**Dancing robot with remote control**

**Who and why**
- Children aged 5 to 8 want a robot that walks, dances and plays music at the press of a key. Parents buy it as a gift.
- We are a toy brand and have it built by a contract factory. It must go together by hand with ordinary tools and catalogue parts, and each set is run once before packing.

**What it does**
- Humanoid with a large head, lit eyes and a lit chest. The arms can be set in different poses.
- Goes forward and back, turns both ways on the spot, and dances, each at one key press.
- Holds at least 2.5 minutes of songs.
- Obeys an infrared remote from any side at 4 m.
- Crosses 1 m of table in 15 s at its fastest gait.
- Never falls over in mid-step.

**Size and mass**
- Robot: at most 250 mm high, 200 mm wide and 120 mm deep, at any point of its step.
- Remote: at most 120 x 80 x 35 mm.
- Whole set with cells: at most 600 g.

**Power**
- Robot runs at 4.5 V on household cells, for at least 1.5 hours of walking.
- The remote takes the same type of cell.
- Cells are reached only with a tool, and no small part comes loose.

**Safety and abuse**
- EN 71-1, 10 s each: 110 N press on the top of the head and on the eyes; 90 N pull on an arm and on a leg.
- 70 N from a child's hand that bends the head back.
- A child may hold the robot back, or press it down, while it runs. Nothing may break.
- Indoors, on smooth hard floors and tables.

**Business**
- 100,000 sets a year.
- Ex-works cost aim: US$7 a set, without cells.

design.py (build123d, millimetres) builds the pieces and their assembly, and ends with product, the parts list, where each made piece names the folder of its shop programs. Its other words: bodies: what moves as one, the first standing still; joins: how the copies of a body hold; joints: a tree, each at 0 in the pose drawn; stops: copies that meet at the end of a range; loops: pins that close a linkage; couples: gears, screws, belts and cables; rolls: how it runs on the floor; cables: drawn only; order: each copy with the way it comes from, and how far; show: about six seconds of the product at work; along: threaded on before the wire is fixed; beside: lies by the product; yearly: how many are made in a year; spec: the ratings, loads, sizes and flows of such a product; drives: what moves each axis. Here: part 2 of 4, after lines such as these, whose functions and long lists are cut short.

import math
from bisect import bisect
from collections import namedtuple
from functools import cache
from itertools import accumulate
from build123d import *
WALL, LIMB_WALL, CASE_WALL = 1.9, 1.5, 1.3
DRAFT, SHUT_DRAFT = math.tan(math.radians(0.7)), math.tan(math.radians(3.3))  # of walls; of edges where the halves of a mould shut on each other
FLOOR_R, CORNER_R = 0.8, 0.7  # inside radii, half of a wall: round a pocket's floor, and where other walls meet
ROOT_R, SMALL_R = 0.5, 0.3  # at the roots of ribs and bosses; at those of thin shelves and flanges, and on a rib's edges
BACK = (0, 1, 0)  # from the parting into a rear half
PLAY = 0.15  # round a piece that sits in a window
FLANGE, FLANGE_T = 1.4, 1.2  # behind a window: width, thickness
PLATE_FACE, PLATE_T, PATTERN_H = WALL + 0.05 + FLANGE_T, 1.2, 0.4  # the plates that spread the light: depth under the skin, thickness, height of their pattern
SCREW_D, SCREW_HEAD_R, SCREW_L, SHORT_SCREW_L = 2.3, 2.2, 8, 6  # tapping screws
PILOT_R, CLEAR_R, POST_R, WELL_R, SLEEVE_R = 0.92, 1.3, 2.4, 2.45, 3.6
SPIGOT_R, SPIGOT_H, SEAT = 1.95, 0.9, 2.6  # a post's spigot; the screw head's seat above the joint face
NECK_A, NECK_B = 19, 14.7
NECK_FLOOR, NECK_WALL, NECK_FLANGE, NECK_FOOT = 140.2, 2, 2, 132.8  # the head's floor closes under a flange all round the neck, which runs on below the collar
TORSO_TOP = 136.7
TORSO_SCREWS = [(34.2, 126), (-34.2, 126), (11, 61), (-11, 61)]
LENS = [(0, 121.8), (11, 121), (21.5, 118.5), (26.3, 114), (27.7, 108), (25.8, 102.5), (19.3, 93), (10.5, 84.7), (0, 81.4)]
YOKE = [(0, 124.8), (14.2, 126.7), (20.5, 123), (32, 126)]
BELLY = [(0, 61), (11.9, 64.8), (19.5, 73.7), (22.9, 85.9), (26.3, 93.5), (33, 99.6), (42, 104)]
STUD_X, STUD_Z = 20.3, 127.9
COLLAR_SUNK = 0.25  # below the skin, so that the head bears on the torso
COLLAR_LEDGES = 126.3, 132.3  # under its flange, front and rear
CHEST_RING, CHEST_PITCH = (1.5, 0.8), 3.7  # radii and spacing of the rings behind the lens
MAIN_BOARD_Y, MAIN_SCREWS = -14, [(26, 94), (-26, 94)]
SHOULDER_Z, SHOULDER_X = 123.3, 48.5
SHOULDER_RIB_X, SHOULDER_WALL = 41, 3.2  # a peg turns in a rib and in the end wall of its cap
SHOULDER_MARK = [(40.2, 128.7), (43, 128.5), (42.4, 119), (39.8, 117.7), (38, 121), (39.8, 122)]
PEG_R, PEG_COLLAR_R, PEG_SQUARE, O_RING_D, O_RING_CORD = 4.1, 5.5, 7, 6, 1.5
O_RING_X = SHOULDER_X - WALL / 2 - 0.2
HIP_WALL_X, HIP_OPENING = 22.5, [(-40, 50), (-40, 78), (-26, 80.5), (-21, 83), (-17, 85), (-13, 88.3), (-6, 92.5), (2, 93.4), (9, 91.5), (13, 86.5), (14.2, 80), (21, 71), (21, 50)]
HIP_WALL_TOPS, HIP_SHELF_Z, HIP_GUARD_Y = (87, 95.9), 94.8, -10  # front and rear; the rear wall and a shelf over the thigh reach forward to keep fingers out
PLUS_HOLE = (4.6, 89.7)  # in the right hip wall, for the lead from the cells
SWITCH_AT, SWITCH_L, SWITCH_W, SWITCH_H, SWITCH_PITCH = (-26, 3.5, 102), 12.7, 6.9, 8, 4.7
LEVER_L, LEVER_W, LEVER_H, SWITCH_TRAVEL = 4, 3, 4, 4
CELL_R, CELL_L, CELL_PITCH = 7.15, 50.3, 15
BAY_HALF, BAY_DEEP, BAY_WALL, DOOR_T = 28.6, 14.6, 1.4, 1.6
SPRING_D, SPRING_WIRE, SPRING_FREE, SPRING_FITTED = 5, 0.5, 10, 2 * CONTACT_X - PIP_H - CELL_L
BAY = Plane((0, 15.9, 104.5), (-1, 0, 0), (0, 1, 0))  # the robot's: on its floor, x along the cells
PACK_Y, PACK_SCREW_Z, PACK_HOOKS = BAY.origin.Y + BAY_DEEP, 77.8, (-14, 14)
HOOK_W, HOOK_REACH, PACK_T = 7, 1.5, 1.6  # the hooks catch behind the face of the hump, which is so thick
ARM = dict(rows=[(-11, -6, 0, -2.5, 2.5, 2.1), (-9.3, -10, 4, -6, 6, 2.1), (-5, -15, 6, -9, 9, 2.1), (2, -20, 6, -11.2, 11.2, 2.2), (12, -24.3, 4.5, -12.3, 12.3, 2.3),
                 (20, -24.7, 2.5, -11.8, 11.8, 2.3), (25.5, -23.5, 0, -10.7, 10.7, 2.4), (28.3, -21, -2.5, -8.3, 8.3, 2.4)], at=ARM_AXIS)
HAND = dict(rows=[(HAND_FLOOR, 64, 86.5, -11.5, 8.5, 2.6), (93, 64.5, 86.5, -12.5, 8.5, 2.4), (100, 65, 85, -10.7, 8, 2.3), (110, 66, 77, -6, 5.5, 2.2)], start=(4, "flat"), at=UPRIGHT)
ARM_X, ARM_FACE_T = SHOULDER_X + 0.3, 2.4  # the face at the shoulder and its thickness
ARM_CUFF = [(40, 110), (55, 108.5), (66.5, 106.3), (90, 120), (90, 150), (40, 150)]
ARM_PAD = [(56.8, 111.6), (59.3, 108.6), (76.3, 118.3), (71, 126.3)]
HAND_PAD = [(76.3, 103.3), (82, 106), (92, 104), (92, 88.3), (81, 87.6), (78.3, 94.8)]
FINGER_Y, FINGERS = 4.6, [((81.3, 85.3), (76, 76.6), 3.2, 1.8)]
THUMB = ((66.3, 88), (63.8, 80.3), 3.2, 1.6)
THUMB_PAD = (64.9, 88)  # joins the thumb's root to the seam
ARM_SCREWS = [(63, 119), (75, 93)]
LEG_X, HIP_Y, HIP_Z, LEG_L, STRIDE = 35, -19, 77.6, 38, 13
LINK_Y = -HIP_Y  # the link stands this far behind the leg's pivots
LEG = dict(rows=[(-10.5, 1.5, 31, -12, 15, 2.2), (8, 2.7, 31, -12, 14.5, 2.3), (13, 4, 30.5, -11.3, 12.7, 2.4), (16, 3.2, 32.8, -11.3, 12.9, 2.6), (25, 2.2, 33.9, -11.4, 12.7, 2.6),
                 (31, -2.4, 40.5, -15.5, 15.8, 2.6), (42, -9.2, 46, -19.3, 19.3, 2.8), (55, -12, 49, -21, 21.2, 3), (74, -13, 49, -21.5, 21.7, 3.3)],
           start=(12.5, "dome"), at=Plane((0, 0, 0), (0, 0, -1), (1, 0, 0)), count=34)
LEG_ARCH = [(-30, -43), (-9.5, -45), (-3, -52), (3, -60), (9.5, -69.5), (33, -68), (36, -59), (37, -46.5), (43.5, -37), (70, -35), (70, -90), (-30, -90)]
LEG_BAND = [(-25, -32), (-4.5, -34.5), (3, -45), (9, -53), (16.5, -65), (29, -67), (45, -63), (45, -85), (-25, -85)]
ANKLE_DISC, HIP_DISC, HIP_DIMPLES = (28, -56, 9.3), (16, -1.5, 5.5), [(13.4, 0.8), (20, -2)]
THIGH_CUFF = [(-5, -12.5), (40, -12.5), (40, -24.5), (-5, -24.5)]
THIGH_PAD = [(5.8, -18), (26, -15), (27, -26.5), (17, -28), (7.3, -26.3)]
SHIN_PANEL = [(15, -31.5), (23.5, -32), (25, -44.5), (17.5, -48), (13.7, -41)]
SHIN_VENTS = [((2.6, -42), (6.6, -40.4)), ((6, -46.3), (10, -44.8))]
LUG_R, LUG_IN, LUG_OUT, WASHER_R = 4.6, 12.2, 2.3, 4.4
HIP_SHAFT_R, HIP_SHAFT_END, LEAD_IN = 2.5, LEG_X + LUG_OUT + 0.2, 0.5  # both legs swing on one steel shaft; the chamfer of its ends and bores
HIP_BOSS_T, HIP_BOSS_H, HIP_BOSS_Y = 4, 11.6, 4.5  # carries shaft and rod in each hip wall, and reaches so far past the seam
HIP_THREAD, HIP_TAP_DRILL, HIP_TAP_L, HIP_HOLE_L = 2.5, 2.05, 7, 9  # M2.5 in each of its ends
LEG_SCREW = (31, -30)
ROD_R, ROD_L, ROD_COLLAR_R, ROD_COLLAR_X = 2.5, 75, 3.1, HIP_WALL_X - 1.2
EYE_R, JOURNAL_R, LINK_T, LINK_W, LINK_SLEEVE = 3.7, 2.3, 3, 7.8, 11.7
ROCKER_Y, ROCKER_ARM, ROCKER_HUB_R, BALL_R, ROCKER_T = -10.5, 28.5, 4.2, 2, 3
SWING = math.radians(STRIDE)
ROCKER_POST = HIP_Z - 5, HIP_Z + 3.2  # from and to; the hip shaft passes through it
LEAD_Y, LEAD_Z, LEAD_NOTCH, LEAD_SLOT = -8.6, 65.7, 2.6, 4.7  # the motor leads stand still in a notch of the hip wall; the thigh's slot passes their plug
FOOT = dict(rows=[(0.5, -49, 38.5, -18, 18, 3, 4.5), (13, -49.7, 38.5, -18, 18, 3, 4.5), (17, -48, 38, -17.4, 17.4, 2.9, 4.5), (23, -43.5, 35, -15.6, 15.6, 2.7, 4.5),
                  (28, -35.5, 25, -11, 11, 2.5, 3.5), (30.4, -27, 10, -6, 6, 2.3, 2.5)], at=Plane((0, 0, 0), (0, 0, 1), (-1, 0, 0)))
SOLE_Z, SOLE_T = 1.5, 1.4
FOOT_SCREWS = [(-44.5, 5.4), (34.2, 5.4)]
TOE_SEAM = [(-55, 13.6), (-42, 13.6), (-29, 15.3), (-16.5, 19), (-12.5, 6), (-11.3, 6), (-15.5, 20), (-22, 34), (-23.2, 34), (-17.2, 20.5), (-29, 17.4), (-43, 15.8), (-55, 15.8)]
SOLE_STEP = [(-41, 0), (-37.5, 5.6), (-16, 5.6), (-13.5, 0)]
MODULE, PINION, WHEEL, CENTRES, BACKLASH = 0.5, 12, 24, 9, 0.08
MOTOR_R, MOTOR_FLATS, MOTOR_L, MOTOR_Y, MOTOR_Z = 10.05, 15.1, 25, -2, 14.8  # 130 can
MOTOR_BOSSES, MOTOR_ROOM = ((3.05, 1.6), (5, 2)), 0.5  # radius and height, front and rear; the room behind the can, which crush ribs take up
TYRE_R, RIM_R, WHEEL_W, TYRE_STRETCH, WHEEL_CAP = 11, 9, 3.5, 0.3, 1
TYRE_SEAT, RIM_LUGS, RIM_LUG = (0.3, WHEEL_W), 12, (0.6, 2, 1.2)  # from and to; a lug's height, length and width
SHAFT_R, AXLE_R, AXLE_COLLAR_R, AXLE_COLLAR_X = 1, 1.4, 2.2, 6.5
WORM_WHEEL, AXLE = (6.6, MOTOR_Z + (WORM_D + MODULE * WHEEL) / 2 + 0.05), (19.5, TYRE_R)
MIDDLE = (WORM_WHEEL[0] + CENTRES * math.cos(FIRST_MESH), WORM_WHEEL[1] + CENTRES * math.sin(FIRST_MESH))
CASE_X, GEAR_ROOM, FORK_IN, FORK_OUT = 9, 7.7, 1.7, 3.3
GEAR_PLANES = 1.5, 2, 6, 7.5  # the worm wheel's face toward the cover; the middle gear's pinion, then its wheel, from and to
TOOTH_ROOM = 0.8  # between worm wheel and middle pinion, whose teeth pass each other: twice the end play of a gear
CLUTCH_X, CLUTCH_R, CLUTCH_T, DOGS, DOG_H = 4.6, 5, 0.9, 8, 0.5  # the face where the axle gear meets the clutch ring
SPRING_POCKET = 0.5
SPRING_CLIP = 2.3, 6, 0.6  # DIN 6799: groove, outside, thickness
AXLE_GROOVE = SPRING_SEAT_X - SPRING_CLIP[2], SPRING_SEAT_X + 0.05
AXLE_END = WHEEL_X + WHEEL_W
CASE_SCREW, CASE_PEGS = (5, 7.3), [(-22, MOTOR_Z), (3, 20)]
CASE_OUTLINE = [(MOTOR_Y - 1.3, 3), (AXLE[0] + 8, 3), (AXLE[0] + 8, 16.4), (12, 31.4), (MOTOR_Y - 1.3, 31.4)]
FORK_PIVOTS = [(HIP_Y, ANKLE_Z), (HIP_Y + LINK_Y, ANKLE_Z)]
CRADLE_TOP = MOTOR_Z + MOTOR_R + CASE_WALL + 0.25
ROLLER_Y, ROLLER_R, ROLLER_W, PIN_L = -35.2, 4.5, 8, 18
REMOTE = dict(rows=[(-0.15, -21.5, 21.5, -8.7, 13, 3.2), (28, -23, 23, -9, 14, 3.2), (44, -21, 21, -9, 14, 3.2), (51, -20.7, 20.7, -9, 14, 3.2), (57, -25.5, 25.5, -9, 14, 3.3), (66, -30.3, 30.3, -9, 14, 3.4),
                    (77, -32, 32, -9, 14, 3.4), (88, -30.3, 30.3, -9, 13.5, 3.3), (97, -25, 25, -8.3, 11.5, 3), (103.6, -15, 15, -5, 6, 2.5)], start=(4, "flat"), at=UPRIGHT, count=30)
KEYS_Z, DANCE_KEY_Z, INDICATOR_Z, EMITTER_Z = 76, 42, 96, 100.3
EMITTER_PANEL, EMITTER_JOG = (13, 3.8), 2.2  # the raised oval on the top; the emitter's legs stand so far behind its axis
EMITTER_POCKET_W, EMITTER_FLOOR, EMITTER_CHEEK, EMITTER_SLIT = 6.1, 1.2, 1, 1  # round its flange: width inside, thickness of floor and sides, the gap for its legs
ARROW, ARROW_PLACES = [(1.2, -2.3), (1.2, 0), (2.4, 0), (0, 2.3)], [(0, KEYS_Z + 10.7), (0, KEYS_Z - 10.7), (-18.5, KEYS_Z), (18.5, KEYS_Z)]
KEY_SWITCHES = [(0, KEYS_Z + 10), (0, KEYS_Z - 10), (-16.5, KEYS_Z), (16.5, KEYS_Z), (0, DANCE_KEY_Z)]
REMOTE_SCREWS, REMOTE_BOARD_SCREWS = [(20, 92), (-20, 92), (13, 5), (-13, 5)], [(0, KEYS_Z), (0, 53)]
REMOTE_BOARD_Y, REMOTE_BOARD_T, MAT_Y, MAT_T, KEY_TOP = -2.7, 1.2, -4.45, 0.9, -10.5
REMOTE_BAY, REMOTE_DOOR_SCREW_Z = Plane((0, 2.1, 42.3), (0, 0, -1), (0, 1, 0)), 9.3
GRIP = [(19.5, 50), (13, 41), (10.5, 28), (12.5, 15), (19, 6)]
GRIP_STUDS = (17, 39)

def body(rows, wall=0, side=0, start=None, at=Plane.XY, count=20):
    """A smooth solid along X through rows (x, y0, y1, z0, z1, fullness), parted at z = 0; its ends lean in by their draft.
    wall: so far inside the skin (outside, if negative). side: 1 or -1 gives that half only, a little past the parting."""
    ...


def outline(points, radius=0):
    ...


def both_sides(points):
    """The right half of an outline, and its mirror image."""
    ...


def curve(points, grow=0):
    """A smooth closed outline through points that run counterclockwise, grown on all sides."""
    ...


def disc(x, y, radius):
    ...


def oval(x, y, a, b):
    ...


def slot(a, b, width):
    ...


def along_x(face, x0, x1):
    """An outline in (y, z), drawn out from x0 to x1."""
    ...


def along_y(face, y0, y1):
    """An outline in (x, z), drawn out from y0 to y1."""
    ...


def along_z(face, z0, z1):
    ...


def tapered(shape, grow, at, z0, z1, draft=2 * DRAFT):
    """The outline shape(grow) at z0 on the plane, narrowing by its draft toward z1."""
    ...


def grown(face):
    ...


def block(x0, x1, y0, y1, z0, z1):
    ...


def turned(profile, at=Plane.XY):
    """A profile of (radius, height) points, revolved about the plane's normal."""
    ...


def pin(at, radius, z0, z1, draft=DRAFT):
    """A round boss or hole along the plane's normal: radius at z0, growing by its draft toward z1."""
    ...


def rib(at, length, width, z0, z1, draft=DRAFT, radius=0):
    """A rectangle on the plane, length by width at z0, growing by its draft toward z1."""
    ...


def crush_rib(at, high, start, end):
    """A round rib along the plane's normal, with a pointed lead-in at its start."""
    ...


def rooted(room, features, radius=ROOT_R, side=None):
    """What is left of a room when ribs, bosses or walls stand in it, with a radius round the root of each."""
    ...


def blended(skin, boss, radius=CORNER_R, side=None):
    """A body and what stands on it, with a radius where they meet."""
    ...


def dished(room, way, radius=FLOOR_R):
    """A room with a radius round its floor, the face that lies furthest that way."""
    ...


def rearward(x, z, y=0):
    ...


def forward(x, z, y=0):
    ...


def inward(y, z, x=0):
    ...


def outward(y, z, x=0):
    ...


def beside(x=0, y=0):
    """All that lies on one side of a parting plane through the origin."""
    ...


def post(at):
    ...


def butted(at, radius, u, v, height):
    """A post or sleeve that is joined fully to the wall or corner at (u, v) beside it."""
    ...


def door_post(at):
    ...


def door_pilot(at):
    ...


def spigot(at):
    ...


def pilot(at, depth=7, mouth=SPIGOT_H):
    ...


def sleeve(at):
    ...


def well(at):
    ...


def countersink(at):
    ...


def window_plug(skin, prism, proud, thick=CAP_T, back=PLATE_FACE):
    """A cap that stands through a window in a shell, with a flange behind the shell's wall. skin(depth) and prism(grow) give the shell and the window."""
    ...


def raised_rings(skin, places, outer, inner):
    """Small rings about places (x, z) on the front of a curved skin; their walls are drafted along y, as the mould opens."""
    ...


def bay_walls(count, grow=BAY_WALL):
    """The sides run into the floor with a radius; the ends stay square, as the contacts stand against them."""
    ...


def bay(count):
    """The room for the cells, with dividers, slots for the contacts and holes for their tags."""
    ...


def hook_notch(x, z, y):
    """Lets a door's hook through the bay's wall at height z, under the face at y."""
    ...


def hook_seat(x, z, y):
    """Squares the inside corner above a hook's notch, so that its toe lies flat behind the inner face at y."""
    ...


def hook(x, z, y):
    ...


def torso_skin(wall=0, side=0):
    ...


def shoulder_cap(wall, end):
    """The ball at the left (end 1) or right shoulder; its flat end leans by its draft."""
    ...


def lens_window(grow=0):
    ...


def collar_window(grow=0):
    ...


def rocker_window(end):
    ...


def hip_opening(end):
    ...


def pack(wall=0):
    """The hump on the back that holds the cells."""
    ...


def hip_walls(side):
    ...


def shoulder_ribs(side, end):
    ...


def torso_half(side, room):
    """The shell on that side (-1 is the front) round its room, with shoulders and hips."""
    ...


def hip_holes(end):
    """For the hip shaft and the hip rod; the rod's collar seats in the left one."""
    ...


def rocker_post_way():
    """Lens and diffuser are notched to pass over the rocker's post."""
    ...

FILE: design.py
def make_torso_front():
    joints, board_posts = [rearward(*at) for at in TORSO_SCREWS], [rearward(*at, MAIN_BOARD_Y) for at in MAIN_SCREWS]
    pivot = rearward(0, HIP_Z, ROCKER_Y + ROCKER_T / 2 + 0.15)
    journal = turned([(0, 0), (JOURNAL_R - 0.3, 0), (JOURNAL_R, -0.3), (JOURNAL_R, -ROCKER_T - 0.5), (0, -ROCKER_T - 0.5)], pivot)
    rocker_post = rib(rearward(0, sum(ROCKER_POST) / 2), 2 * JOURNAL_R + 0.1, ROCKER_POST[1] - ROCKER_POST[0], pivot.origin.Y - ROCKER_T - 0.3, -35)
    ledge = rib(rearward(0, COLLAR_LEDGES[0] - 0.6), 8, 1.2, -23, -32)
    hip_bosses = [rib(rearward(end * (HIP_WALL_X - HIP_BOSS_T / 2 + 0.2), HIP_Z), HIP_BOSS_T, HIP_BOSS_H, HIP_BOSS_Y, -34) for end in (1, -1)]
    switch_stop = rib(rearward(-35.5, SWITCH_AT[2]), 9, 1.2, -0.05, -30)
    yoke = [*both_sides([(x, z + 0.4) for x, z in YOKE[:0:-1]])[:3], (0, YOKE[0][1] + 0.4), *((-x, z + 0.4) for x, z in YOKE[1:])]
    flanks = Face(Wire([line := Edge.make_spline([*((-x, z) for x, z in BELLY[:0:-1]), *BELLY]), *Wire.make_polygon([line @ 1, (42, 50), (-42, 50), line @ 0], close=False).edges()]))
    inside = [*hip_walls(-1), *shoulder_ribs(-1, 1), *shoulder_ribs(-1, -1), journal, rocker_post, ledge, switch_stop, *hip_bosses, *(post(at) for at in joints + board_posts)]
    with BuildPart() as shell:
        add(torso_half(-1, torso_skin(WALL, -1).fuse(shoulder_cap(WALL, 1), shoulder_cap(WALL, -1)).cut(*inside)))
        add(along_y(flanks, -40, -3) - Pos(0, 1.1, 0) * torso_skin(-0.35, -1), mode=Mode.SUBTRACT)  # the chest plate stands above the flanks
        add(along_y(outline(yoke + [(x, z - 0.8) for x, z in yoke[::-1]]), -40, -13.5) - torso_skin(0.45, -1), mode=Mode.SUBTRACT)
        for end, boss in zip((1, -1), hip_bosses):
            add((boss & beside(y=1)) - hip_opening(end))
            add((torso_skin(-0.6, -1) & along_y(disc(end * STUD_X, STUD_Z, 2.7) - disc(end * STUD_X, STUD_Z, 1.2), -40, -15)) - torso_skin(0.45, -1))
            add((shoulder_cap(-0.5, end) & along_y(outline([(end * x, z) for x, z in SHOULDER_MARK], 0.5), -20, -8)) - shoulder_cap(0.6, end))
            add([*hip_holes(end), rocker_window(end), rib(rearward(end * HIP_WALL_X, LEAD_Z), 5, LEAD_NOTCH, LEAD_Y - LEAD_NOTCH / 2, 2)], mode=Mode.SUBTRACT)
        add([spigot(at) for at in joints])
        add(lens_window(), mode=Mode.SUBTRACT)
        add([pilot(at, 7) for at in joints] + [pilot(at, 11, 0) for at in board_posts] + [pilot(pivot, SHORT_SCREW_L + 0.6, 0)], mode=Mode.SUBTRACT)
    return shell.part


def switch_opening(grow=0):
    x, y, z = SWITCH_AT
    return rib(rearward(x - 12.6, z), 8, 10.8 + 2 * grow, y + 2.9 + grow, -1, SHUT_DRAFT)


def plus_hole():
    return pin(inward(*PLUS_HOLE), 1.3, HIP_WALL_X - 2.5, HIP_WALL_X + 1)


def make_torso_rear():
    joints, door = [rearward(*at) for at in TORSO_SCREWS], rearward(0, PACK_SCREW_Z, PACK_Y)
    x, y, z = SWITCH_AT
    shelves = [rib(rearward(end * (HIP_WALL_X + 5.2), HIP_SHELF_Z), 11.8, 1, HIP_GUARD_Y, 25, radius=SMALL_R) for end in (1, -1)]  # the switch stands on the right one
    switch_roof = rib(rearward(x - 3.4, z + 7.2), 9, 1.2, 0.2, 25, radius=SMALL_R)
    switch_pocket = [rib(rearward(x + 0.8, z), 1.2, 15, y + 0.8, 16), rib(rearward(x - 3.6, z), 1.2, 15, y + 3.5, 20),
                     *(crush_rib(rearward(x - 5.5, z + s * (SWITCH_L / 2 + 0.5)), 0.52, 0.3, 20) for s in (1, -1))]
    tongues = [((sum(HIP_WALL_TOPS) + 0.3) / 2, HIP_WALL_TOPS[1] - HIP_WALL_TOPS[0] - 0.5, HIP_GUARD_Y), (LEAD_Z, LEAD_NOTCH - 0.2, LEAD_Y + LEAD_NOTCH / 2)]  # over the front's hip wall, and in its notch: z, height, reach
    ledges = [rib(rearward(end * 1.8, COLLAR_LEDGES[1] - 2.4), 1.4, 4.8, 16.5, 32) for end in (1, -1)]  # stand on the bay
    box = BAY * bay_walls(3)
    trunk = rooted(rooted(torso_skin(WALL, 1), [box], CORNER_R), [sleeve(at.offset(-1)) for at in joints[2:]], side=BACK) - door_post(door)
    hump = rooted(rooted(dished(pack(WALL), BACK), [box], CORNER_R), [door_post(door)])
    room = trunk.fuse(hump, *(rooted(shoulder_cap(WALL, end), shoulder_ribs(1, end), CORNER_R) for end in (1, -1)))
    room = rooted(rooted(room, hip_walls(1), side=BACK), shelves, SMALL_R)
    room = rooted(room, [switch_roof, *(sleeve(at) for at in joints[:2])])
    with BuildPart() as shell:
        add(torso_half(1, room.cut(*ledges, *switch_pocket)))
        for end, shelf in zip((1, -1), shelves):
            add([shelf & beside(y=-1), *(rib(rearward(end * (HIP_WALL_X - 0.6), level), 1.3, high, reach, 0) - hip_opening(end) for level, high, reach in tongues)])
            add(rib(rearward(end * HIP_WALL_X, HIP_Z), 2 * HIP_BOSS_T, HIP_BOSS_H + 0.2, HIP_BOSS_Y + 0.15, -1), mode=Mode.SUBTRACT)
        add(BAY * bay(3), mode=Mode.SUBTRACT)
        add([hook_notch(at, BAY.origin.Z + 1.5 * CELL_PITCH, PACK_Y) for at in PACK_HOOKS], mode=Mode.SUBTRACT)
        add([hook_seat(at, BAY.origin.Z + 1.5 * CELL_PITCH, PACK_Y - PACK_T) for at in PACK_HOOKS], mode=Mode.SUBTRACT)
        add([switch_opening(), plus_hole()], mode=Mode.SUBTRACT)
        add([well(at) for at in joints] + door_pilot(door), mode=Mode.SUBTRACT)
    return shell.part


def make_battery_door():
    top = BAY.origin.Z + 1.5 * CELL_PITCH
    with BuildPart() as door:
        add(along_y(outline(both_sides([(4.5, PACK_SCREW_Z - 3.3), (7, 80.3), (30, 80.3), (30, top + BAY_WALL)]), 1.2), PACK_Y, PACK_Y + DOOR_T))
        chamfer(door.faces().sort_by(Axis.Y)[-1].edges(), 0.6)
        add([along_y(slot((-20, z), (20, z), 4), PACK_Y + 1, PACK_Y + DOOR_T + 0.6) for z in (90, 98, 106)])
        add([hook(x, top, PACK_Y) for x in PACK_HOOKS])
        add(countersink(rearward(0, PACK_SCREW_Z, PACK_Y + DOOR_T)), mode=Mode.SUBTRACT)
    return door.part


def neck(grow=0):
    return oval(0, 0, NECK_A + grow, NECK_B + grow)


def make_neck_collar():
    """Fills the top of the torso and carries the head on an oval neck with a flange."""
    top, middle = NECK_FLOOR + NECK_FLANGE, TORSO_TOP - 1
    above_floor = along_x(outline(both_sides([(0, NECK_FLOOR), (20, NECK_FLOOR + 20 * DRAFT), (20, 150)])), -30, 30)
    gusset = along_x(outline([(-26, COLLAR_LEDGES[0] + 1), (-10, NECK_FOOT + 2), (-10, middle), (-26, middle)]), -20, 20) & torso_skin(1) & collar_window(-PLAY - 0.5)
    with BuildPart() as collar:
        add(window_plug(torso_skin, collar_window, -COLLAR_SUNK, NECK_WALL, PLATE_FACE + 0.4))
        add([rib(Plane((x, -19, 0)), 1.2, 20, COLLAR_LEDGES[0], top) & gusset for x in (-9, 0, 9)])  # ribs tie the neck to the collar's front
        add([along_z(neck(), middle, top), tapered(neck, 0, Plane.XY, middle, NECK_FOOT), along_z(neck(NECK_FLANGE), NECK_FLOOR - 1, top) & above_floor])
        add(tapered(neck, 0.15 - NECK_WALL, Plane.XY, 125, top + 1, DRAFT), mode=Mode.SUBTRACT)
        add([block(-40, 40, -40, 0, 100, COLLAR_LEDGES[0] + 0.05), block(-40, 40, 10, 40, 100, COLLAR_LEDGES[1] + 0.05)], mode=Mode.SUBTRACT)
    return collar.part


def make_chest_lens():
    """Its flange is cemented to the torso."""
    with BuildPart() as lens:
        add(window_plug(lambda wall: torso_skin(wall, -1), lens_window, 1.2))
        add(rocker_post_way(), mode=Mode.SUBTRACT)
    return lens.part


def make_diffuser():
    """Lies on the lens's flange. The chest lamps shine through it, and light its rows of raised rings."""
    field, tubes = curve(both_sides(LENS[::-1]), -3.2), [rearward(*at, MAIN_BOARD_Y) for at in MAIN_SCREWS]
    grid = [(k * CHEST_PITCH, 87.2 + row * CHEST_PITCH) for row in range(9) for k in range(-7, 8)]
    with BuildPart() as diffuser:
        add(torso_skin(PLATE_FACE, -1) & along_y((curve(both_sides(LENS[::-1]), FLANGE - 0.8) + slot(*MAIN_SCREWS, 2 * SLEEVE_R + 0.8)).faces()[0], -40, MAIN_BOARD_Y))
        add(torso_skin(PLATE_FACE + PLATE_T, -1).cut(*(pin(at, SLEEVE_R, 0, -20) for at in tubes)), mode=Mode.SUBTRACT)
        add([rocker_post_way(), *(pin(at, POST_R + 0.1, 0.1, -20) for at in tubes)], mode=Mode.SUBTRACT)
        add(raised_rings(torso_skin(PLATE_FACE, -1), filter(field.is_inside, grid), *CHEST_RING))
    return diffuser.part


def make_rocker():
    with BuildPart() as rocker:
        with BuildSketch():
            Circle(ROCKER_HUB_R)
            Polygon((-ROCKER_ARM, -1.2), (0, -2.6), (ROCKER_ARM, -1.2), (ROCKER_ARM, 1.2), (0, 2.6), (-ROCKER_ARM, 1.2), align=None)
        extrude(amount=ROCKER_T / 2, both=True)
        with Locations((ROCKER_ARM, 0), (-ROCKER_ARM, 0)):
            Sphere(BALL_R)
        Hole(JOURNAL_R + 0.1)
    return rocker.part


def make_hip_shaft():
    """It floats in the hip walls, so that its length alone sets the legs' end play."""
    with BuildPart() as shaft:
        Cylinder(HIP_SHAFT_R, 2 * HIP_SHAFT_END)
        chamfer(shaft.edges().filter_by(GeomType.CIRCLE), LEAD_IN)
        with Locations(*(Plane((0, 0, end * HIP_SHAFT_END), z_dir=(0, 0, end)) for end in (1, -1))):
            CounterBoreHole(HIP_TAP_DRILL / 2, HIP_THREAD / 2, HIP_TAP_L, HIP_HOLE_L)
    return shaft.part


def hip_rod_profile():
    end = ROD_L / 2
    collar = [(ROD_R, ROD_COLLAR_X), (ROD_COLLAR_R, ROD_COLLAR_X), (ROD_COLLAR_R, HIP_WALL_X), (ROD_R, HIP_WALL_X)]
    return [(0, -end), (ROD_R - LEAD_IN, -end), (ROD_R, LEAD_IN - end), *collar, (ROD_R, end - LEAD_IN), (ROD_R - LEAD_IN, end), (0, end)]


def make_hip_rod():
    """Pressed through both hip walls up to its collar."""
    with BuildPart() as rod:
        add(turned(hip_rod_profile()))
    return rod.part


def make_switch_cap():
    with BuildPart() as cap:
        Box(15, 6.4, 1, align=(Align.CENTER, Align.CENTER, Align.MIN))
        add(rib(Plane.XY, 6.2, 5.2, 5.4, 0.5, radius=1))
        Box(LEVER_L - 0.04, LEVER_W - 0.04, LEVER_H - 0.1, align=(Align.CENTER, Align.CENTER, Align.MIN), mode=Mode.SUBTRACT)  # grips the switch's lever
    return cap.part


# ================================================================ arms
@cache
def arm_skin(wall, side):
    return body(**ARM, wall=wall, side=side)


@cache
def hand_skin(wall, side):
    return body(**HAND, wall=wall, side=side)


def arm_side(wall):
    """All that lies outside the arm's shoulder face, which leans by its draft."""
    return along_z(outline([(ARM_X + wall, 0), (ARM_X + wall + 0.4, -20), (110, -20), (110, 20), (ARM_X + wall + 0.4, 20)]), 60, 150)


def finger(root, tip, thick, thin, y):
    a, b = Vector(root[0], y, root[1]), Vector(tip[0], y, tip[1])
    long = (b - a).length
    edges = [Edge.make_three_point_arc((thin, long), (0.7 * thin, long + 0.7 * thin), (0, long + thin)), *Wire.make_polygon([(0, long + thin), (0, -1), (0.7 * thick, -1), (thick, 0), (thin, long)], close=False).edges()]
    return Plane(a, (0, 1, 0), b - a) * Solid.revolve(Plane.XZ * Face(Wire(edges)), 360, Axis.Z)


def arm_half(side, inside):
    """Upper arm, cuff and hand of the left arm on that side (-1 is the front)."""
    raised = [arm_skin(-0.6, side) & along_y(outline(ARM_CUFF), -20, 20), hand_skin(-1.2, side) & along_y(outline(HAND_PAD, 1.5), -20, 20)]
    fingers = [finger(*sizes, side * FINGER_Y) for sizes in FINGERS + [THUMB] * (side < 0)]
    room = (arm_skin(LIMB_WALL - 0.1, side) & arm_side(ARM_FACE_T)).fuse(hand_skin(LIMB_WALL, side))
    thrust_rib = rib(rearward(ARM_X + ARM_FACE_T + 2.6, SHOULDER_Z), 1.2, 8, side * 2.8, side * 15)
    with BuildPart() as shell:
        add(arm_skin(0, side))
        add(raised[0])
        if side < 0:
            add(arm_skin(-1.2, side) & along_y(outline(ARM_PAD, 1.5), -20, -2))
        add(arm_side(0), mode=Mode.INTERSECT)
        add(hand_skin(0, side))
        add(raised[1])
        add(fingers + [rib(rearward(*THUMB_PAD), 2, 7, 0.5, -FINGER_Y)] * (side < 0))
        add(room.cut(thrust_rib, *inside), mode=Mode.SUBTRACT)
        add(beside(y=side), mode=Mode.INTERSECT)
        half = PEG_SQUARE / 2 + 0.05
        add(block(ARM_X - 1, ARM_X + ARM_FACE_T + 0.5, -half, half, SHOULDER_Z - half, SHOULDER_Z + half), mode=Mode.SUBTRACT)
    return shell.part


@cache
def make_left_arm_front():
    joints = [rearward(*at) for at in ARM_SCREWS]
    with BuildPart() as shell:
        add(arm_half(-1, [post(at) for at in joints]))
        add([spigot(at) for at in joints])
        add([pilot(at, 9) for at in joints], mode=Mode.SUBTRACT)
    return shell.part


@cache
def make_left_arm_rear():
    joints = [rearward(*at) for at in ARM_SCREWS]
    with BuildPart() as shell:
        add(arm_half(1, [sleeve(at) for at in joints]))
        add([well(at) for at in joints], mode=Mode.SUBTRACT)
    return shell.part


def make_right_arm_front():
    return mirror(make_left_arm_front(), Plane.YZ)


def make_right_arm_rear():
    return mirror(make_left_arm_rear(), Plane.YZ)


def make_shoulder_peg():
    """Along z, from the robot's middle: a journal with a collar and a groove for the O-ring, then a square that keys it in the arm."""
    start, collar, wall, groove, inside = SHOULDER_RIB_X - 0.5, SHOULDER_RIB_X + 1.7, SHOULDER_X - SHOULDER_WALL - 0.3, O_RING_X - 0.9, ARM_X + ARM_FACE_T + 0.2
    with BuildPart() as peg:
        with BuildSketch(Plane.XZ):
            Polygon((0, start), (PEG_R - 0.3, start), (PEG_R, start + 0.3), (PEG_R, collar), (PEG_COLLAR_R, collar), (PEG_COLLAR_R, wall), (PEG_R, wall), (PEG_R, groove), (O_RING_D / 2, groove),
                    (O_RING_D / 2, groove + 1.8), (PEG_SQUARE / 2 - 0.1, groove + 1.8), (PEG_SQUARE / 2 - 0.1, ARM_X), (0, ARM_X), align=None)
        revolve(axis=Axis.Z)
        with BuildSketch(Plane.XY.offset(ARM_X - 0.1)):
            RectangleRounded(PEG_SQUARE, PEG_SQUARE, 0.5)
        extrude(amount=inside - ARM_X + 0.1)
        with BuildSketch(Plane.XY.offset(inside)):
            Circle(5.1)
        extrude(amount=1.5)
        add(pin(Plane.XY, 1.5, inside, start - 1), mode=Mode.SUBTRACT)
    return peg.part


# ================================================================ legs
@cache
def leg_skin(wall, side):
    return body(**LEG, wall=wall, side=side)


def hook_groove(y, z, size):
    """The J-shaped line on the discs at hip and ankle."""
    points = [(-0.55, -0.45), (0.05, -0.2), (0.25, 0.2), (0.55, 0.2), (0.4, -0.4), (-0.2, -0.75)]
    return outline([(y + size * u, z + size * v) for u, v in points], 0.06 * size)


def leg_arch(side, grow=0):
    """The opening through which the foot stands out of the shin."""
    return tapered(grown(outline(LEG_ARCH, 4)), grow + 1, Plane.YZ, -side * 2, side * 30, SHUT_DRAFT)


def leg_half(side, inside):
    """The left leg's outer (1) or inner (-1) half, with the lug of the hip pivot."""
    hip = outward(0, 0)
    discs = [ANKLE_DISC, HIP_DISC] if side > 0 else [ANKLE_DISC]
    pads = [outline(LEG_BAND, 3), outline(THIGH_CUFF), *(disc(*sizes) for sizes in discs), *[outline(SHIN_PANEL, 1.5)] * (side > 0)]
    marks = [*(hook_groove(*sizes) for sizes in discs), *(disc(*at, 0.7) for at in HIP_DIMPLES if side > 0)]
    bore = [(HIP_SHAFT_R + 0.1, LUG_OUT - LEAD_IN), (HIP_SHAFT_R + 0.25, LEAD_IN - LUG_IN)]
    mouths = [(r + LEAD_IN + 0.1, x + way * (LEAD_IN + 0.1)) for (r, x), way in zip(bore, (1, -1))]
    lug = pin(hip, LUG_R, LUG_OUT, -0.5) if side > 0 else pin(hip, LUG_R - 0.1, -LUG_IN, 0.5)
    scoop_wall = pin(hip, WASHER_R + 2.1, -1, 20) if side > 0 else pin(hip, LUG_R + 2, 1, -20)
    with BuildPart() as shell:
        add(leg_skin(0, side))
        add(leg_skin(-0.7, side) & Compound([along_x(pad, -30, 30) for pad in pads]))
        if side > 0:
            add(leg_skin(-1.3, side) & along_x(outline(THIGH_PAD, 2), -30, 30))
        add(Compound([along_x(mark, side * 5, side * 30) for mark in marks]) - leg_skin(-0.2, side), mode=Mode.SUBTRACT)
        add(lug)
        add(leg_skin(LIMB_WALL, side).cut(scoop_wall, *inside), mode=Mode.SUBTRACT)
        add(beside(x=side), mode=Mode.INTERSECT)
        add([leg_arch(side), block(0, side * 18.4, 25, 50, -75, -52.5)], mode=Mode.SUBTRACT)  # clear of the foot at full stride
        add(turned([(0, mouths[0][1]), mouths[0], *bore, mouths[1], (0, mouths[1][1])], hip), mode=Mode.SUBTRACT)
    return shell.part


def swept_slot(y, z, width, reach=SWING):
    """The arc about the hip pivot that a point (y, z) of the torso sweeps in the leg."""
    middle, half = math.degrees(math.atan2(z, y)), math.degrees(reach)
    with BuildSketch() as arc:
        SlotArc(Edge.make_circle(math.hypot(y, z), start_angle=middle - half, end_angle=middle + half), width)
    return arc.face()


def stride_slot():
    """Guides the link's sleeve."""
    return along_x(swept_slot(LINK_Y, 0, 2 * (EYE_R + 0.2), SWING - 0.11 / LINK_Y), -2, -20)


def lead_slot(grow=0):
    """Swings clear of the motor leads."""
    return tapered(lambda more: swept_slot(LEAD_Y - HIP_Y, LEAD_Z - HIP_Z, LEAD_SLOT + 2 * more), grow + 0.4, Plane.YZ, -15, grow - 4.5, SHUT_DRAFT)


def ball_seat(grow=0, start=4):
    """In the left thigh's inner wall, for a ball of the rocker."""
    run = [(ROCKER_Y - HIP_Y + way, 0) for way in (-0.3, 0.6)]
    return tapered(lambda more: slot(*run, 2 * (BALL_R + more)), grow + 0.25, Plane.YZ, -15, -start)


ANKLE_JOINT = inward(0, -LEG_L, -FORK_OUT - 0.2)


@cache
def make_left_leg_outer():
    joint, fork = inward(*LEG_SCREW), 2 * FORK_OUT + 0.4
    with BuildPart() as shell:
        add(leg_half(1, [post(joint), pin(ANKLE_JOINT, 3.2, -fork, -40)]))
        add([spigot(joint), spigot(ANKLE_JOINT), pin(ANKLE_JOINT, JOURNAL_R - 0.04, 0, -fork - 0.5)])
        add(pin(outward(0, 0), WASHER_R + 0.7, LUG_OUT, 25), mode=Mode.SUBTRACT)
        add([along_x(slot(*ends, 1.3), 12, 30) for ends in SHIN_VENTS], mode=Mode.SUBTRACT)
        add([pilot(joint, 10), pilot(ANKLE_JOINT, 12)], mode=Mode.SUBTRACT)
    return shell.part


@cache
def make_left_leg_inner():
    joint = inward(*LEG_SCREW)
    with BuildPart() as shell:
        add(leg_half(-1, [sleeve(joint), sleeve(ANKLE_JOINT), ball_seat(1.2, 5.3)]))
        add([ball_seat(), stride_slot(), lead_slot()], mode=Mode.SUBTRACT)
        add([well(joint), well(ANKLE_JOINT)], mode=Mode.SUBTRACT)
    return shell.part


def make_right_leg_outer():
    return mirror(make_left_leg_outer(), Plane.YZ)


def make_right_leg_inner():
    return mirror(make_left_leg_inner(), Plane.YZ)


def make_link():
    """The rear bar of a leg's parallelogram, from the hip rod at the origin. Its sleeve shows in the thigh's slot, and leads the rod in."""
    bore, mouth = ROD_R + 0.1, ROD_R + 0.25
    with BuildPart() as link:
        with BuildSketch():
            with Locations((0, -LEG_L / 2)):
                SlotCenterToCenter(LEG_L, LINK_W, rotation=90)
            with Locations((0, -LEG_L)):
                Circle(JOURNAL_R + 0.1, mode=Mode.SUBTRACT)
        extrude(amount=LINK_T / 2, both=True)
        add(pin(Plane.XY, EYE_R, LINK_SLEEVE, 0, 0.01))
        add(turned([(0, -LINK_T), (bore, -LINK_T), (bore, 0), (mouth, LINK_SLEEVE - LEAD_IN), (mouth + LEAD_IN, LINK_SLEEVE), (0, LINK_SLEEVE)]), mode=Mode.SUBTRACT)
    return link.part


# ================================================================ feet
@cache
def foot_skin(wall, side):
    return body(**FOOT, wall=wall, side=-side)


def above_sole(up):
    """All that lies above the sole, which rises to each side by its draft."""
    return along_y(outline(both_sides([(0, SOLE_Z + up), (30, SOLE_Z + up + 0.3), (30, 60)])), -80, 80)


def foot_openings(side, grow=0):
    """For the gear case in the top, and for wheels and roller in the sole; they widen toward the seam, as the mould shuts along their edges."""
    sizes = [(CASE_X + 0.3, HIP_Y - 5.5, 17.2, 22.5, 40), (AXLE_END + 0.5, AXLE[0] - 8.3, AXLE[0] + 8.3, -1, 3.6), (ROLLER_W / 2 + 0.3, ROLLER_Y - 4.9, ROLLER_Y + 4.9, -1, 3.6)]
    return [rib(outward((y0 + y1) / 2, (z0 + z1) / 2), y1 - y0 + 2 * grow, z1 - z0, side * (x + grow), -side * 2, SHUT_DRAFT) for x, y0, y1, z0, z1 in sizes]


def foot_half(side, inside):
    """The left foot's outer (1) or inner (-1) half, with sockets for the gear case and the roller's pin."""
    across = outward if side > 0 else inward
    sockets = [pin(across(*at), 2.6, CASE_X + 0.1, 20) for at in CASE_PEGS]
    roller = across(ROLLER_Y, ROLLER_R)
    with BuildPart() as shell:
        add(foot_skin(0, side) & above_sole(0))
        add(Compound([along_x(outline(points), -1, 25) if side > 0 else along_x(outline(points), -25, 1) for points in (TOE_SEAM, SOLE_STEP)]) - foot_skin(0.5, side), mode=Mode.SUBTRACT)
        add((foot_skin(LIMB_WALL, side) & above_sole(SOLE_T)).cut(pin(roller, 2.3, ROLLER_W / 2 + 0.3, 20), *sockets, *inside), mode=Mode.SUBTRACT)
        add(beside(x=side), mode=Mode.INTERSECT)
        add(foot_openings(side), mode=Mode.SUBTRACT)
        add([pin(across(*at), 1.4, CASE_X + 5, CASE_X) for at in CASE_PEGS] + [pin(roller, SHAFT_R + 0.02, PIN_L / 2 + 0.2, 0, 0)], mode=Mode.SUBTRACT)
    return shell.part


@cache
def make_left_foot_outer():
    joints = [inward(*at) for at in FOOT_SCREWS]
    with BuildPart() as shell:
        add(foot_half(1, [butted(at, POST_R, at.origin.Y, 20, -20) for at in joints]))
        add([spigot(at) for at in joints])
        add([pilot(at, 6.3) for at in joints], mode=Mode.SUBTRACT)
    return shell.part


@cache
def make_left_foot_inner():
    joints = [inward(*at) for at in FOOT_SCREWS]
    with BuildPart() as shell:
        add(foot_half(-1, [butted(at, SLEEVE_R, at.origin.Y, 20, 20) for at in joints]))
        add([well(at) for at in joints], mode=Mode.SUBTRACT)
    return shell.part


def make_right_foot_outer():
    return mirror(make_left_foot_outer(), Plane.YZ)


def make_right_foot_inner():
    return mirror(make_left_foot_inner(), Plane.YZ)

# ================================================================ foot drive
def case_body(wall, side, past=1):
    """Gear room and motor cradle of one half, wall inside their skin; the wall runs evenly round their corners."""
    face = Plane.YZ.offset(-side * past) * Face(outline(CASE_OUTLINE, 4.5).outer_wire().offset_2d(-0.01 - wall))
    gears = Solid.extrude_taper(face, Vector(side * (CASE_X - wall + past), 0, 0), math.degrees(math.atan(DRAFT)))
    rear, front = MOTOR_Y - MOTOR_L - MOTOR_ROOM - CASE_WALL + wall, MOTOR_Y if wall else MOTOR_Y + 4
    can = pin(rearward(0, MOTOR_Z), MOTOR_R + 0.05 + CASE_WALL - wall, -40, 10, 0)
    cradle = can & rib(outward((front + rear) / 2, MOTOR_Z), front - rear, 30, side * (CASE_X - wall - 0.08), -side * past)
    ends, radius = cradle.faces().sort_by(Axis.Y), CORNER_R + CASE_WALL - wall
    rims = [edge for end in ([ends[0], ends[-1]] if wall else ends[:1]) for edge in end.edges() if side * edge.center().X > 0]
    return dished(gears, (side, 0, 0), radius), cradle.fillet(radius, rims)


def motor_holes():
    """For the motor's two bearing bosses, and its terminals."""
    (front, _), (rear, _), back = *MOTOR_BOSSES, MOTOR_Y - MOTOR_L
    return [pin(rearward(0, MOTOR_Z), front + 0.05, back, MOTOR_Y + 2, 0), pin(rearward(0, MOTOR_Z), rear + 0.15, back - 3, back + 0.5, 0), block(-1.6, 1.6, back - 3, back + 0.5, MOTOR_Z - 7.6, MOTOR_Z + 7.6)]


def case_half(side, inside):
    """One half of the gear case, with its cheek of the fork that carries leg and link."""
    across = outward if side > 0 else inward
    (front, top), (rear, _) = FORK_PIVOTS
    cheek = outline([(front - 1.5, MOTOR_Z + 8), (rear + 4, MOTOR_Z + 8), (rear + 4, top + 3.6), (front + 2.5, top + 1.5), (front - 1.5, top - 2)], 1) + disc(front, top, EYE_R - 0.1)
    (gears, motor), bulkhead = case_body(CASE_WALL, side, 2), rib(across(MOTOR_Y + 0.4, MOTOR_Z), 1.9, 22, -2, 9)
    with BuildPart() as case:
        add(case_body(0, side))
        add(along_x(cheek.faces()[0], side * FORK_IN, side * FORK_OUT))
        fillet(case.edges(Select.NEW).filter_by_position(Axis.X, side * FORK_OUT - 0.01, side * FORK_OUT + 0.01), FLOOR_R)
        add([pin(across(front, top), EYE_R - 0.1, 0, FORK_IN + 0.1, 0), block(0, side * FORK_IN, front - 1.5, MOTOR_Y, MOTOR_Z + 10.5, CRADLE_TOP)])
        add([rooted(rooted(gears, inside, side=(side, 0, 0)), [bulkhead], SMALL_R, (side, 0, 0)), motor], mode=Mode.SUBTRACT)
        add(beside(x=side), mode=Mode.INTERSECT)
        add([pin(across(*at), 1.3, CASE_X + 2.5, CASE_X - 0.3) for at in CASE_PEGS])
        add(pin(across(*WORM_WHEEL), 2, CASE_X + 1.1, CASE_X - 0.3))  # caps the worm wheel's pin; the wheels cover the other
        add(motor_holes(), mode=Mode.SUBTRACT)
        add([crush_rib(across(MOTOR_Y - MOTOR_L - MOTOR_ROOM, MOTOR_Z + up), MOTOR_ROOM + 0.02, 2, GEAR_ROOM) for up in (6.3, -6.3)])
        add([pin(across(*at), SHAFT_R + (0.07 if side > 0 else -0.015), -1, PIN_L / 2 + 0.1, 0) for at in (WORM_WHEEL, MIDDLE)], mode=Mode.SUBTRACT)
        add([pin(across(*AXLE), SHAFT_R + 0.1, -1, CASE_X + 1, 0), pin(across(front, top), JOURNAL_R + 0.12, -1, 5, 0)], mode=Mode.SUBTRACT)
    return case.part


LINK_JOINT = inward(*FORK_PIVOTS[1], -FORK_IN)


def make_gear_case_base():
    joint = inward(*CASE_SCREW)
    with BuildPart() as case:
        add(case_half(1, [butted(joint, POST_R, 0, 10, -10)]))
        add([spigot(joint), spigot(LINK_JOINT), pin(LINK_JOINT, JOURNAL_R - 0.05, 0, -8.5)])
        add([pilot(joint, 7.4), pilot(LINK_JOINT, 7.2)], mode=Mode.SUBTRACT)
        add(turned([(1.4, 7), (4, 7), (4, GEAR_ROOM + 0.3), (1.4, GEAR_ROOM + 0.3)], outward(*MIDDLE)), mode=Mode.SUBTRACT)  # clears the middle gear's gate mark
    return case.part


def make_gear_case_cover():
    joint = inward(*CASE_SCREW)
    with BuildPart() as case:
        add(case_half(-1, [pin(outward(*at), 2.1, -GEAR_PLANES[0] - 0.2, -9) for at in (WORM_WHEEL, MIDDLE)]))
        add(blended(sleeve(joint), pin(joint, 2 * SLEEVE_R, GEAR_ROOM, CASE_X), ROOT_R) & case_body(CASE_WALL / 2, -1, 0)[0])
        add(pin(LINK_JOINT, 3.1, SEAT, 0.5))
        add([well(joint), well(LINK_JOINT)], mode=Mode.SUBTRACT)
    return case.part


def gear_teeth(teeth, shift, backlash=BACKLASH):
    """Involute teeth of 20 degrees; one stands on the x axis."""
    pitch, angle = MODULE * teeth / 2, math.radians(20)
    base, tip, root = pitch * math.cos(angle), pitch + MODULE * (0.95 + shift), pitch - MODULE * (1.2 - shift)
    involute = lambda r: math.tan(a := math.acos(min(base / r, 1))) - a
    half = lambda r: (math.pi * MODULE / 2 + 2 * shift * MODULE * math.tan(angle) - backlash) / 2 / pitch + involute(pitch) - involute(r)
    radii, edges = (root, (max(root, base) + pitch) / 2, (pitch + tip) / 2, tip), []
    for k in range(teeth):
        spot = lambda r, way, k=k: (r * math.cos(k * math.tau / teeth + way * half(r)), r * math.sin(k * math.tau / teeth + way * half(r)))
        edges += [Edge.make_spline([spot(r, -1) for r in radii]), Edge.make_line(spot(tip, -1), spot(tip, 1)),
                  Edge.make_spline([spot(r, 1) for r in radii[::-1]]), Edge.make_line(spot(root, 1), spot(root, -1, k + 1))]
    return Face(Wire(edges))


def make_worm_wheel():
    """Along z, from the middle of the gear case; so are the gears and the clutch that follow."""
    with BuildPart() as gear:
        add(along_z(gear_teeth(WHEEL, 0, 0.06), -GEAR_PLANES[0], GEAR_PLANES[1] - TOOTH_ROOM))
        extrude(gear_teeth(PINION, 0.2), GEAR_PLANES[3], dir=(0, 0, 1))
        Hole(SHAFT_R + 0.06)
    return gear.part


def make_middle_gear():
    with BuildPart() as gear:
        add(along_z(gear_teeth(PINION, 0.2), *GEAR_PLANES[1:3]))
        add(along_z(gear_teeth(WHEEL, -0.2), *GEAR_PLANES[2:]))
        add(pin(Plane.XY, 2.1, -GEAR_PLANES[0], GEAR_PLANES[1]))  # a spacer to the cover's boss
        Hole(SHAFT_R + 0.06)
    return gear.part


def clutch_dogs(play=0):
    """Radial ribs with flanks of 45 degrees. Under the spring's 6.3 N they let go at about 40 mN m, three times what the tyres grip with."""
    tip, foot = 0.1 + play, 0.2 + DOG_H + play
    profile = outline(both_sides([(tip, CLUTCH_X - DOG_H - play), (foot + play, CLUTCH_X + 0.1)]))
    return [Rot(0, 0, k * 360 / DOGS) * along_x(profile, 3.1 - 5 * play, CLUTCH_R - 0.35 + 5 * play) for k in range(DOGS)]


def make_axle_gear():
    """Loose on the axle; a spring in its pocket holds its grooves on the dogs of the clutch ring."""
    with BuildPart() as gear:
        add(along_z(gear_teeth(WHEEL, -0.2), GEAR_PLANES[1], CLUTCH_X))
        add([*clutch_dogs(0.03), pin(Plane.XY, SPRING_D / 2 + 0.15, GEAR_PLANES[1] + SPRING_POCKET, 0)], mode=Mode.SUBTRACT)
        with Locations((0, 0, CLUTCH_X)):
            CounterSinkHole(AXLE_R + 0.06, AXLE_R + 0.36, counter_sink_angle=90)
    return gear.part


def make_clutch_ring():
    """Pressed on the axle's knurl, up to its collar."""
    with BuildPart() as ring:
        with BuildSketch(Plane.XZ):
            bore, hub, back = AXLE_R - 0.01, 2.3, CLUTCH_X + CLUTCH_T
            Polygon((bore, CLUTCH_X), (CLUTCH_R, CLUTCH_X), (CLUTCH_R, back), (hub, back), (hub, AXLE_COLLAR_X), (bore + 0.3, AXLE_COLLAR_X), (bore, AXLE_COLLAR_X - 0.3), align=None)
        revolve(axis=Axis.Z)
        add(clutch_dogs())
    return ring.part


def axle_profile():
    """Two journals, whose shoulders set the end play in the gear case, and a collar for the clutch ring."""
    shoulder, point = GEAR_PLANES[3], 0.3
    journal = [(SHAFT_R, shoulder), (SHAFT_R, AXLE_END - point), (SHAFT_R - point, AXLE_END), (0, AXLE_END)]
    return [*((r, -z) for r, z in journal[::-1]), (AXLE_R, -shoulder), (AXLE_R, AXLE_COLLAR_X), (AXLE_COLLAR_R, AXLE_COLLAR_X), (AXLE_COLLAR_R, shoulder), *journal]


def ring_groove(radius, z0, z1):
    return turned([(radius, z0), (radius + 2, z0), (radius + 2, z1), (radius, z1)])


def make_axle():
    """A clip in its groove seats the clutch spring."""
    with BuildPart() as axle:
        add(turned(axle_profile()))
        add(ring_groove(SPRING_CLIP[0] / 2, *AXLE_GROOVE), mode=Mode.SUBTRACT)
    return axle.part


def rim_lugs():
    """They key a tyre against turning and against running off its rim."""
    high, long, wide = RIM_LUG
    with BuildPart() as lugs:
        with Locations((0, 0, sum(TYRE_SEAT) / 2)), PolarLocations(RIM_R, RIM_LUGS):
            Box(2 * high, long, wide)
    return lugs.solids()


def make_wheel():
    """Pressed on the axle's knurl until the floor of its bore meets the axle's end."""
    bore, web, top = SHAFT_R - 0.01, WHEEL_W - 1.3, WHEEL_W + WHEEL_CAP
    with BuildPart() as wheel:
        with BuildSketch(Plane.XZ):
            Polygon((bore + 0.3, 0), (2.4, 0), (2.5, web), (RIM_R - 1.3, web), (RIM_R - 1.2, 0), (RIM_R, 0), (RIM_R, WHEEL_W), (2.5, WHEEL_W), (2.2, top), (0, top), (0, WHEEL_W), (bore, WHEEL_W), (bore, 0.3), align=None)
        revolve(axis=Axis.Z)
        add(rim_lugs())
    return wheel.part


def make_tyre():
    with BuildPart() as tyre:
        with BuildSketch(Plane.XZ) as profile:
            with Locations((RIM_R - TYRE_STRETCH, TYRE_SEAT[0])):
                Rectangle(TYRE_R - RIM_R + TYRE_STRETCH, TYRE_SEAT[1] - TYRE_SEAT[0], align=Align.MIN)
            fillet(profile.vertices().group_by(Axis.X)[-1], 0.5)
        revolve(axis=Axis.Z)
        add(rim_lugs(), mode=Mode.SUBTRACT)
    return tyre.part


def make_toe_roller():
    with BuildPart() as roller:
        with BuildSketch(Plane.XZ):
            half, bore = ROLLER_W / 2, SHAFT_R + 0.1
            Polygon((bore, -half), (ROLLER_R - 0.3, -half), (ROLLER_R, -half + 2.5), (ROLLER_R, half - 2.5), (ROLLER_R - 0.3, half), (bore, half), align=None)
        revolve(axis=Axis.Z)
    return roller.part


# ================================================================ remote control
@cache
def remote_skin(wall, side):
    return body(**REMOTE, wall=wall, side=side)


def key_outlines(grow=0):
    """Forward, right, back, left and dance."""
    faces = []
    for s in (1, -1):
        ahead = [Edge.make_three_point_arc((6, 13.3 * s), (0, 13.9 * s), (-6, 13.3 * s)), Edge.make_three_point_arc((-7.8, 4.8 * s), (0, 7.6 * s), (7.8, 4.8 * s))]
        ahead += [Edge.make_line(a @ 1, b @ 0) for a, b in (ahead, ahead[::-1])]
        aside = [Edge.make_three_point_arc((11.5 * s, -11.8), (23.7 * s, 0), (11.5 * s, 11.8)), Edge.make_line((11.5 * s, 11.8), (11.5 * s, -11.8))]
        faces += [Pos(0, KEYS_Z) * Face(Wire(edges)) for edges in (ahead, aside)]
    return [*(grown(face.fillet_2d(1.2, face.vertices()))(grow) for face in faces), disc(0, DANCE_KEY_Z, 5.2 + grow)]


def remote_pack(wall=0, side_wall=0):
    """The hump on the back that holds the cells; side_wall thickens its sides, so that they are one with those of the bay."""
    return rib(rearward(0, 41), 36 - 2 * (wall + side_wall), 72 - 2 * wall, REMOTE_BAY.origin.Y + BAY_DEEP - wall, -1 - wall, radius=3.5 - wall)


def remote_seam_holes():
    """For the emitter and the studs of the grips."""
    return [pin(Plane.XY, 2.6, EMITTER_Z + 1.2, 110, 0), *(pin(outward(0, z), 1.6, s * 17.5, s * 26, 0) for z in GRIP_STUDS for s in (1, -1))]


def emitter_pocket(side):
    """Hangs under the top of that half. The emitter's flange stops on its floor, so that a push on the tip doesn't bend the legs."""
    high, deep = 6, side * 12
    at = rearward(0, EMITTER_Z - PLAY + high / 2)
    walls = rib(at, EMITTER_POCKET_W + 2 * EMITTER_CHEEK, high + 2 * EMITTER_FLOOR, side * EMITTER_SLIT / 2, deep, radius=SMALL_R + EMITTER_CHEEK)
    return walls - rib(at, EMITTER_POCKET_W, high, 0, deep + side, -DRAFT, SMALL_R)


def remote_half(side, room):
    skin = blended(remote_skin(0, side), remote_pack(), side=BACK) if side > 0 else remote_skin(0, side).fuse(remote_skin(-0.5, side) & along_y(oval(0, KEYS_Z, 27.5, 18), -20, -2))
    knob = [(0, 30.8), (7, 30.8), (6.6, 33), (4.4, 33.6), (4, 34.6), (0, 34.9)]
    with BuildPart() as shell:
        add(skin)
        add([turned(knob, Plane((0, 0, KEYS_Z), (0, -side, 0), (end, 0, 0))) for end in (1, -1)])
        add(remote_skin(-0.6, side) & along_z(oval(0, 0, *EMITTER_PANEL), EMITTER_Z, 110))
        add(room, mode=Mode.SUBTRACT)
        add(beside(y=side), mode=Mode.INTERSECT)
        add(remote_seam_holes(), mode=Mode.SUBTRACT)
    return shell.part


def make_remote_front():
    joints, board_posts = [rearward(*at) for at in REMOTE_SCREWS], [rearward(*at, REMOTE_BOARD_Y) for at in REMOTE_BOARD_SCREWS]
    mat_stops = [pin(rearward(*at), POST_R + 0.8, MAT_Y - MAT_T - 0.1, -12) for at in REMOTE_BOARD_SCREWS]
    with BuildPart() as shell:
        add(remote_half(-1, remote_skin(LIMB_WALL, -1).cut(emitter_pocket(-1), *mat_stops, *(post(at) for at in joints[:2] + board_posts), *(butted(at, POST_R, 0, 10, -20) for at in joints[2:]))))
        add([spigot(at) for at in joints])
        add([along_y(face, -15, -4) for face in (*key_outlines(0.25), disc(0, INDICATOR_Z, 1.65))], mode=Mode.SUBTRACT)
        add([pilot(at, 6) for at in joints] + [pilot(at, 5.3, 0) for at in board_posts], mode=Mode.SUBTRACT)
    return shell.part


def make_remote_rear():
    face = REMOTE_BAY.origin.Y + BAY_DEEP
    joints, door = [rearward(*at) for at in REMOTE_SCREWS], rearward(0, REMOTE_DOOR_SCREW_Z, face)
    room = rooted(remote_skin(LIMB_WALL, 1).fuse(dished(remote_pack(LIMB_WALL, 0.5), BACK)), [REMOTE_BAY * bay_walls(2)], CORNER_R)
    room = rooted(room, [sleeve(at) for at in joints[:2]])
    with BuildPart() as shell:
        add(remote_half(1, room.cut(emitter_pocket(1), door_post(door), *(butted(at, SLEEVE_R, 0, 10, 20) for at in joints[2:]))))
        add([REMOTE_BAY * bay(2), hook_notch(0, REMOTE_BAY.origin.Z + BAY_HALF, face)], mode=Mode.SUBTRACT)
        add(hook_seat(0, REMOTE_BAY.origin.Z + BAY_HALF, face - LIMB_WALL), mode=Mode.SUBTRACT)
        add([well(at) for at in joints] + door_pilot(door), mode=Mode.SUBTRACT)
    return shell.part


def make_remote_door():
    face, top = REMOTE_BAY.origin.Y + BAY_DEEP, REMOTE_BAY.origin.Z + BAY_HALF
    with BuildPart() as door:
        add(along_y(outline(both_sides([(4.5, REMOTE_DOOR_SCREW_Z - 3.3), (7, 12), (17, 12), (17, top + BAY_WALL)]), 1.2), face, face + DOOR_T))
        chamfer(door.faces().sort_by(Axis.Y)[-1].edges(), 0.6)
        add(hook(0, top, face))
        add(countersink(rearward(0, REMOTE_DOOR_SCREW_Z, face + DOOR_T)), mode=Mode.SUBTRACT)
    return door.part


def grip_patch(grow=0, back=7.5):
    """The part of the handle that a grip covers: far round the front, short of the door at the back."""
    return along_y(curve([(30, 3), (40, 28), (30, 53), *GRIP], grow), -20, back + grow)


@cache
def make_left_grip():
    """Soft and grooved; its two barbed studs are pushed through holes in the seam."""
    grooves = [along_y(slot((16, z), (30, z), 2.8), -20, 20) for z in (15, 23.5, 32, 40.5)]
    with BuildPart() as grip:
        add(remote_skin(-1.7, 0) & grip_patch())
        add(Compound(grooves) - remote_skin(-1.05, 0), mode=Mode.SUBTRACT)
        add(remote_skin(-0.05, 0), mode=Mode.SUBTRACT)
        for z in GRIP_STUDS:
            skin = max(v.X for v in (remote_skin(0, 1) & block(0, 40, 0, 0.2, z - 0.1, z + 0.1)).vertices())
            add(turned([(0, skin + 0.7), (1.5, skin + 0.7), (1.5, skin - 1.9), (2.2, skin - 1.9), (1.6, skin - 3), (0, skin - 3)], outward(0, z)))
    return grip.part


def make_right_grip():
    return mirror(make_left_grip(), Plane.YZ)


def make_key_mat():
    """Five soft keys on one web, which stands on the board by a rim of pegs."""
    web = oval(0, KEYS_Z, 25, 16) + slot((0, DANCE_KEY_Z), (0, KEYS_Z), 14)
    pegs = [(s * x, z) for x, z in ((9.7, KEYS_Z + 12.5), (9.7, KEYS_Z - 12.5), (5, 48.5), (4.2, 38.3)) for s in (1, -1)]
    with BuildPart() as mat:
        add(along_y(web.faces()[0], MAT_Y - MAT_T, MAT_Y))
        keys = [tapered(grown(face), 0, Plane.XZ, MAT_T - MAT_Y, -KEY_TOP) for face in key_outlines()]
        add([key.chamfer(0.4, None, key.faces().sort_by(Axis.Y)[0].edges()) for key in keys])
        add([tapered(grown(face), -1.4, Plane.XZ, -MAT_Y, -KEY_TOP - 1.6) - pin(forward(*at), 2, 4, 10) for face, at in zip(key_outlines()[1::2], KEY_SWITCHES[3:1:-1])], mode=Mode.SUBTRACT)  # the two large keys are cored round a plunger
        add([along_y(Pos(x, z) * Rot(0, 0, turn) * outline(both_sides(ARROW)), KEY_TOP, KEY_TOP + 0.3) for (x, z), turn in zip(ARROW_PLACES, (0, 180, 90, -90))], mode=Mode.SUBTRACT)
        add([along_y(disc(*at, 0.9), MAT_Y, REMOTE_BOARD_Y) for at in pegs])
        add([along_y(disc(*at, POST_R + 0.1), MAT_Y - 2, MAT_Y + 1) for at in REMOTE_BOARD_SCREWS], mode=Mode.SUBTRACT)
    return mat.part


# ================================================================ circuit boards; (x, z) of the product are their x and y
def pin_places(series, ways):
    return [(k - (ways - 1) / 2) * series.pitch for k in range(ways)]
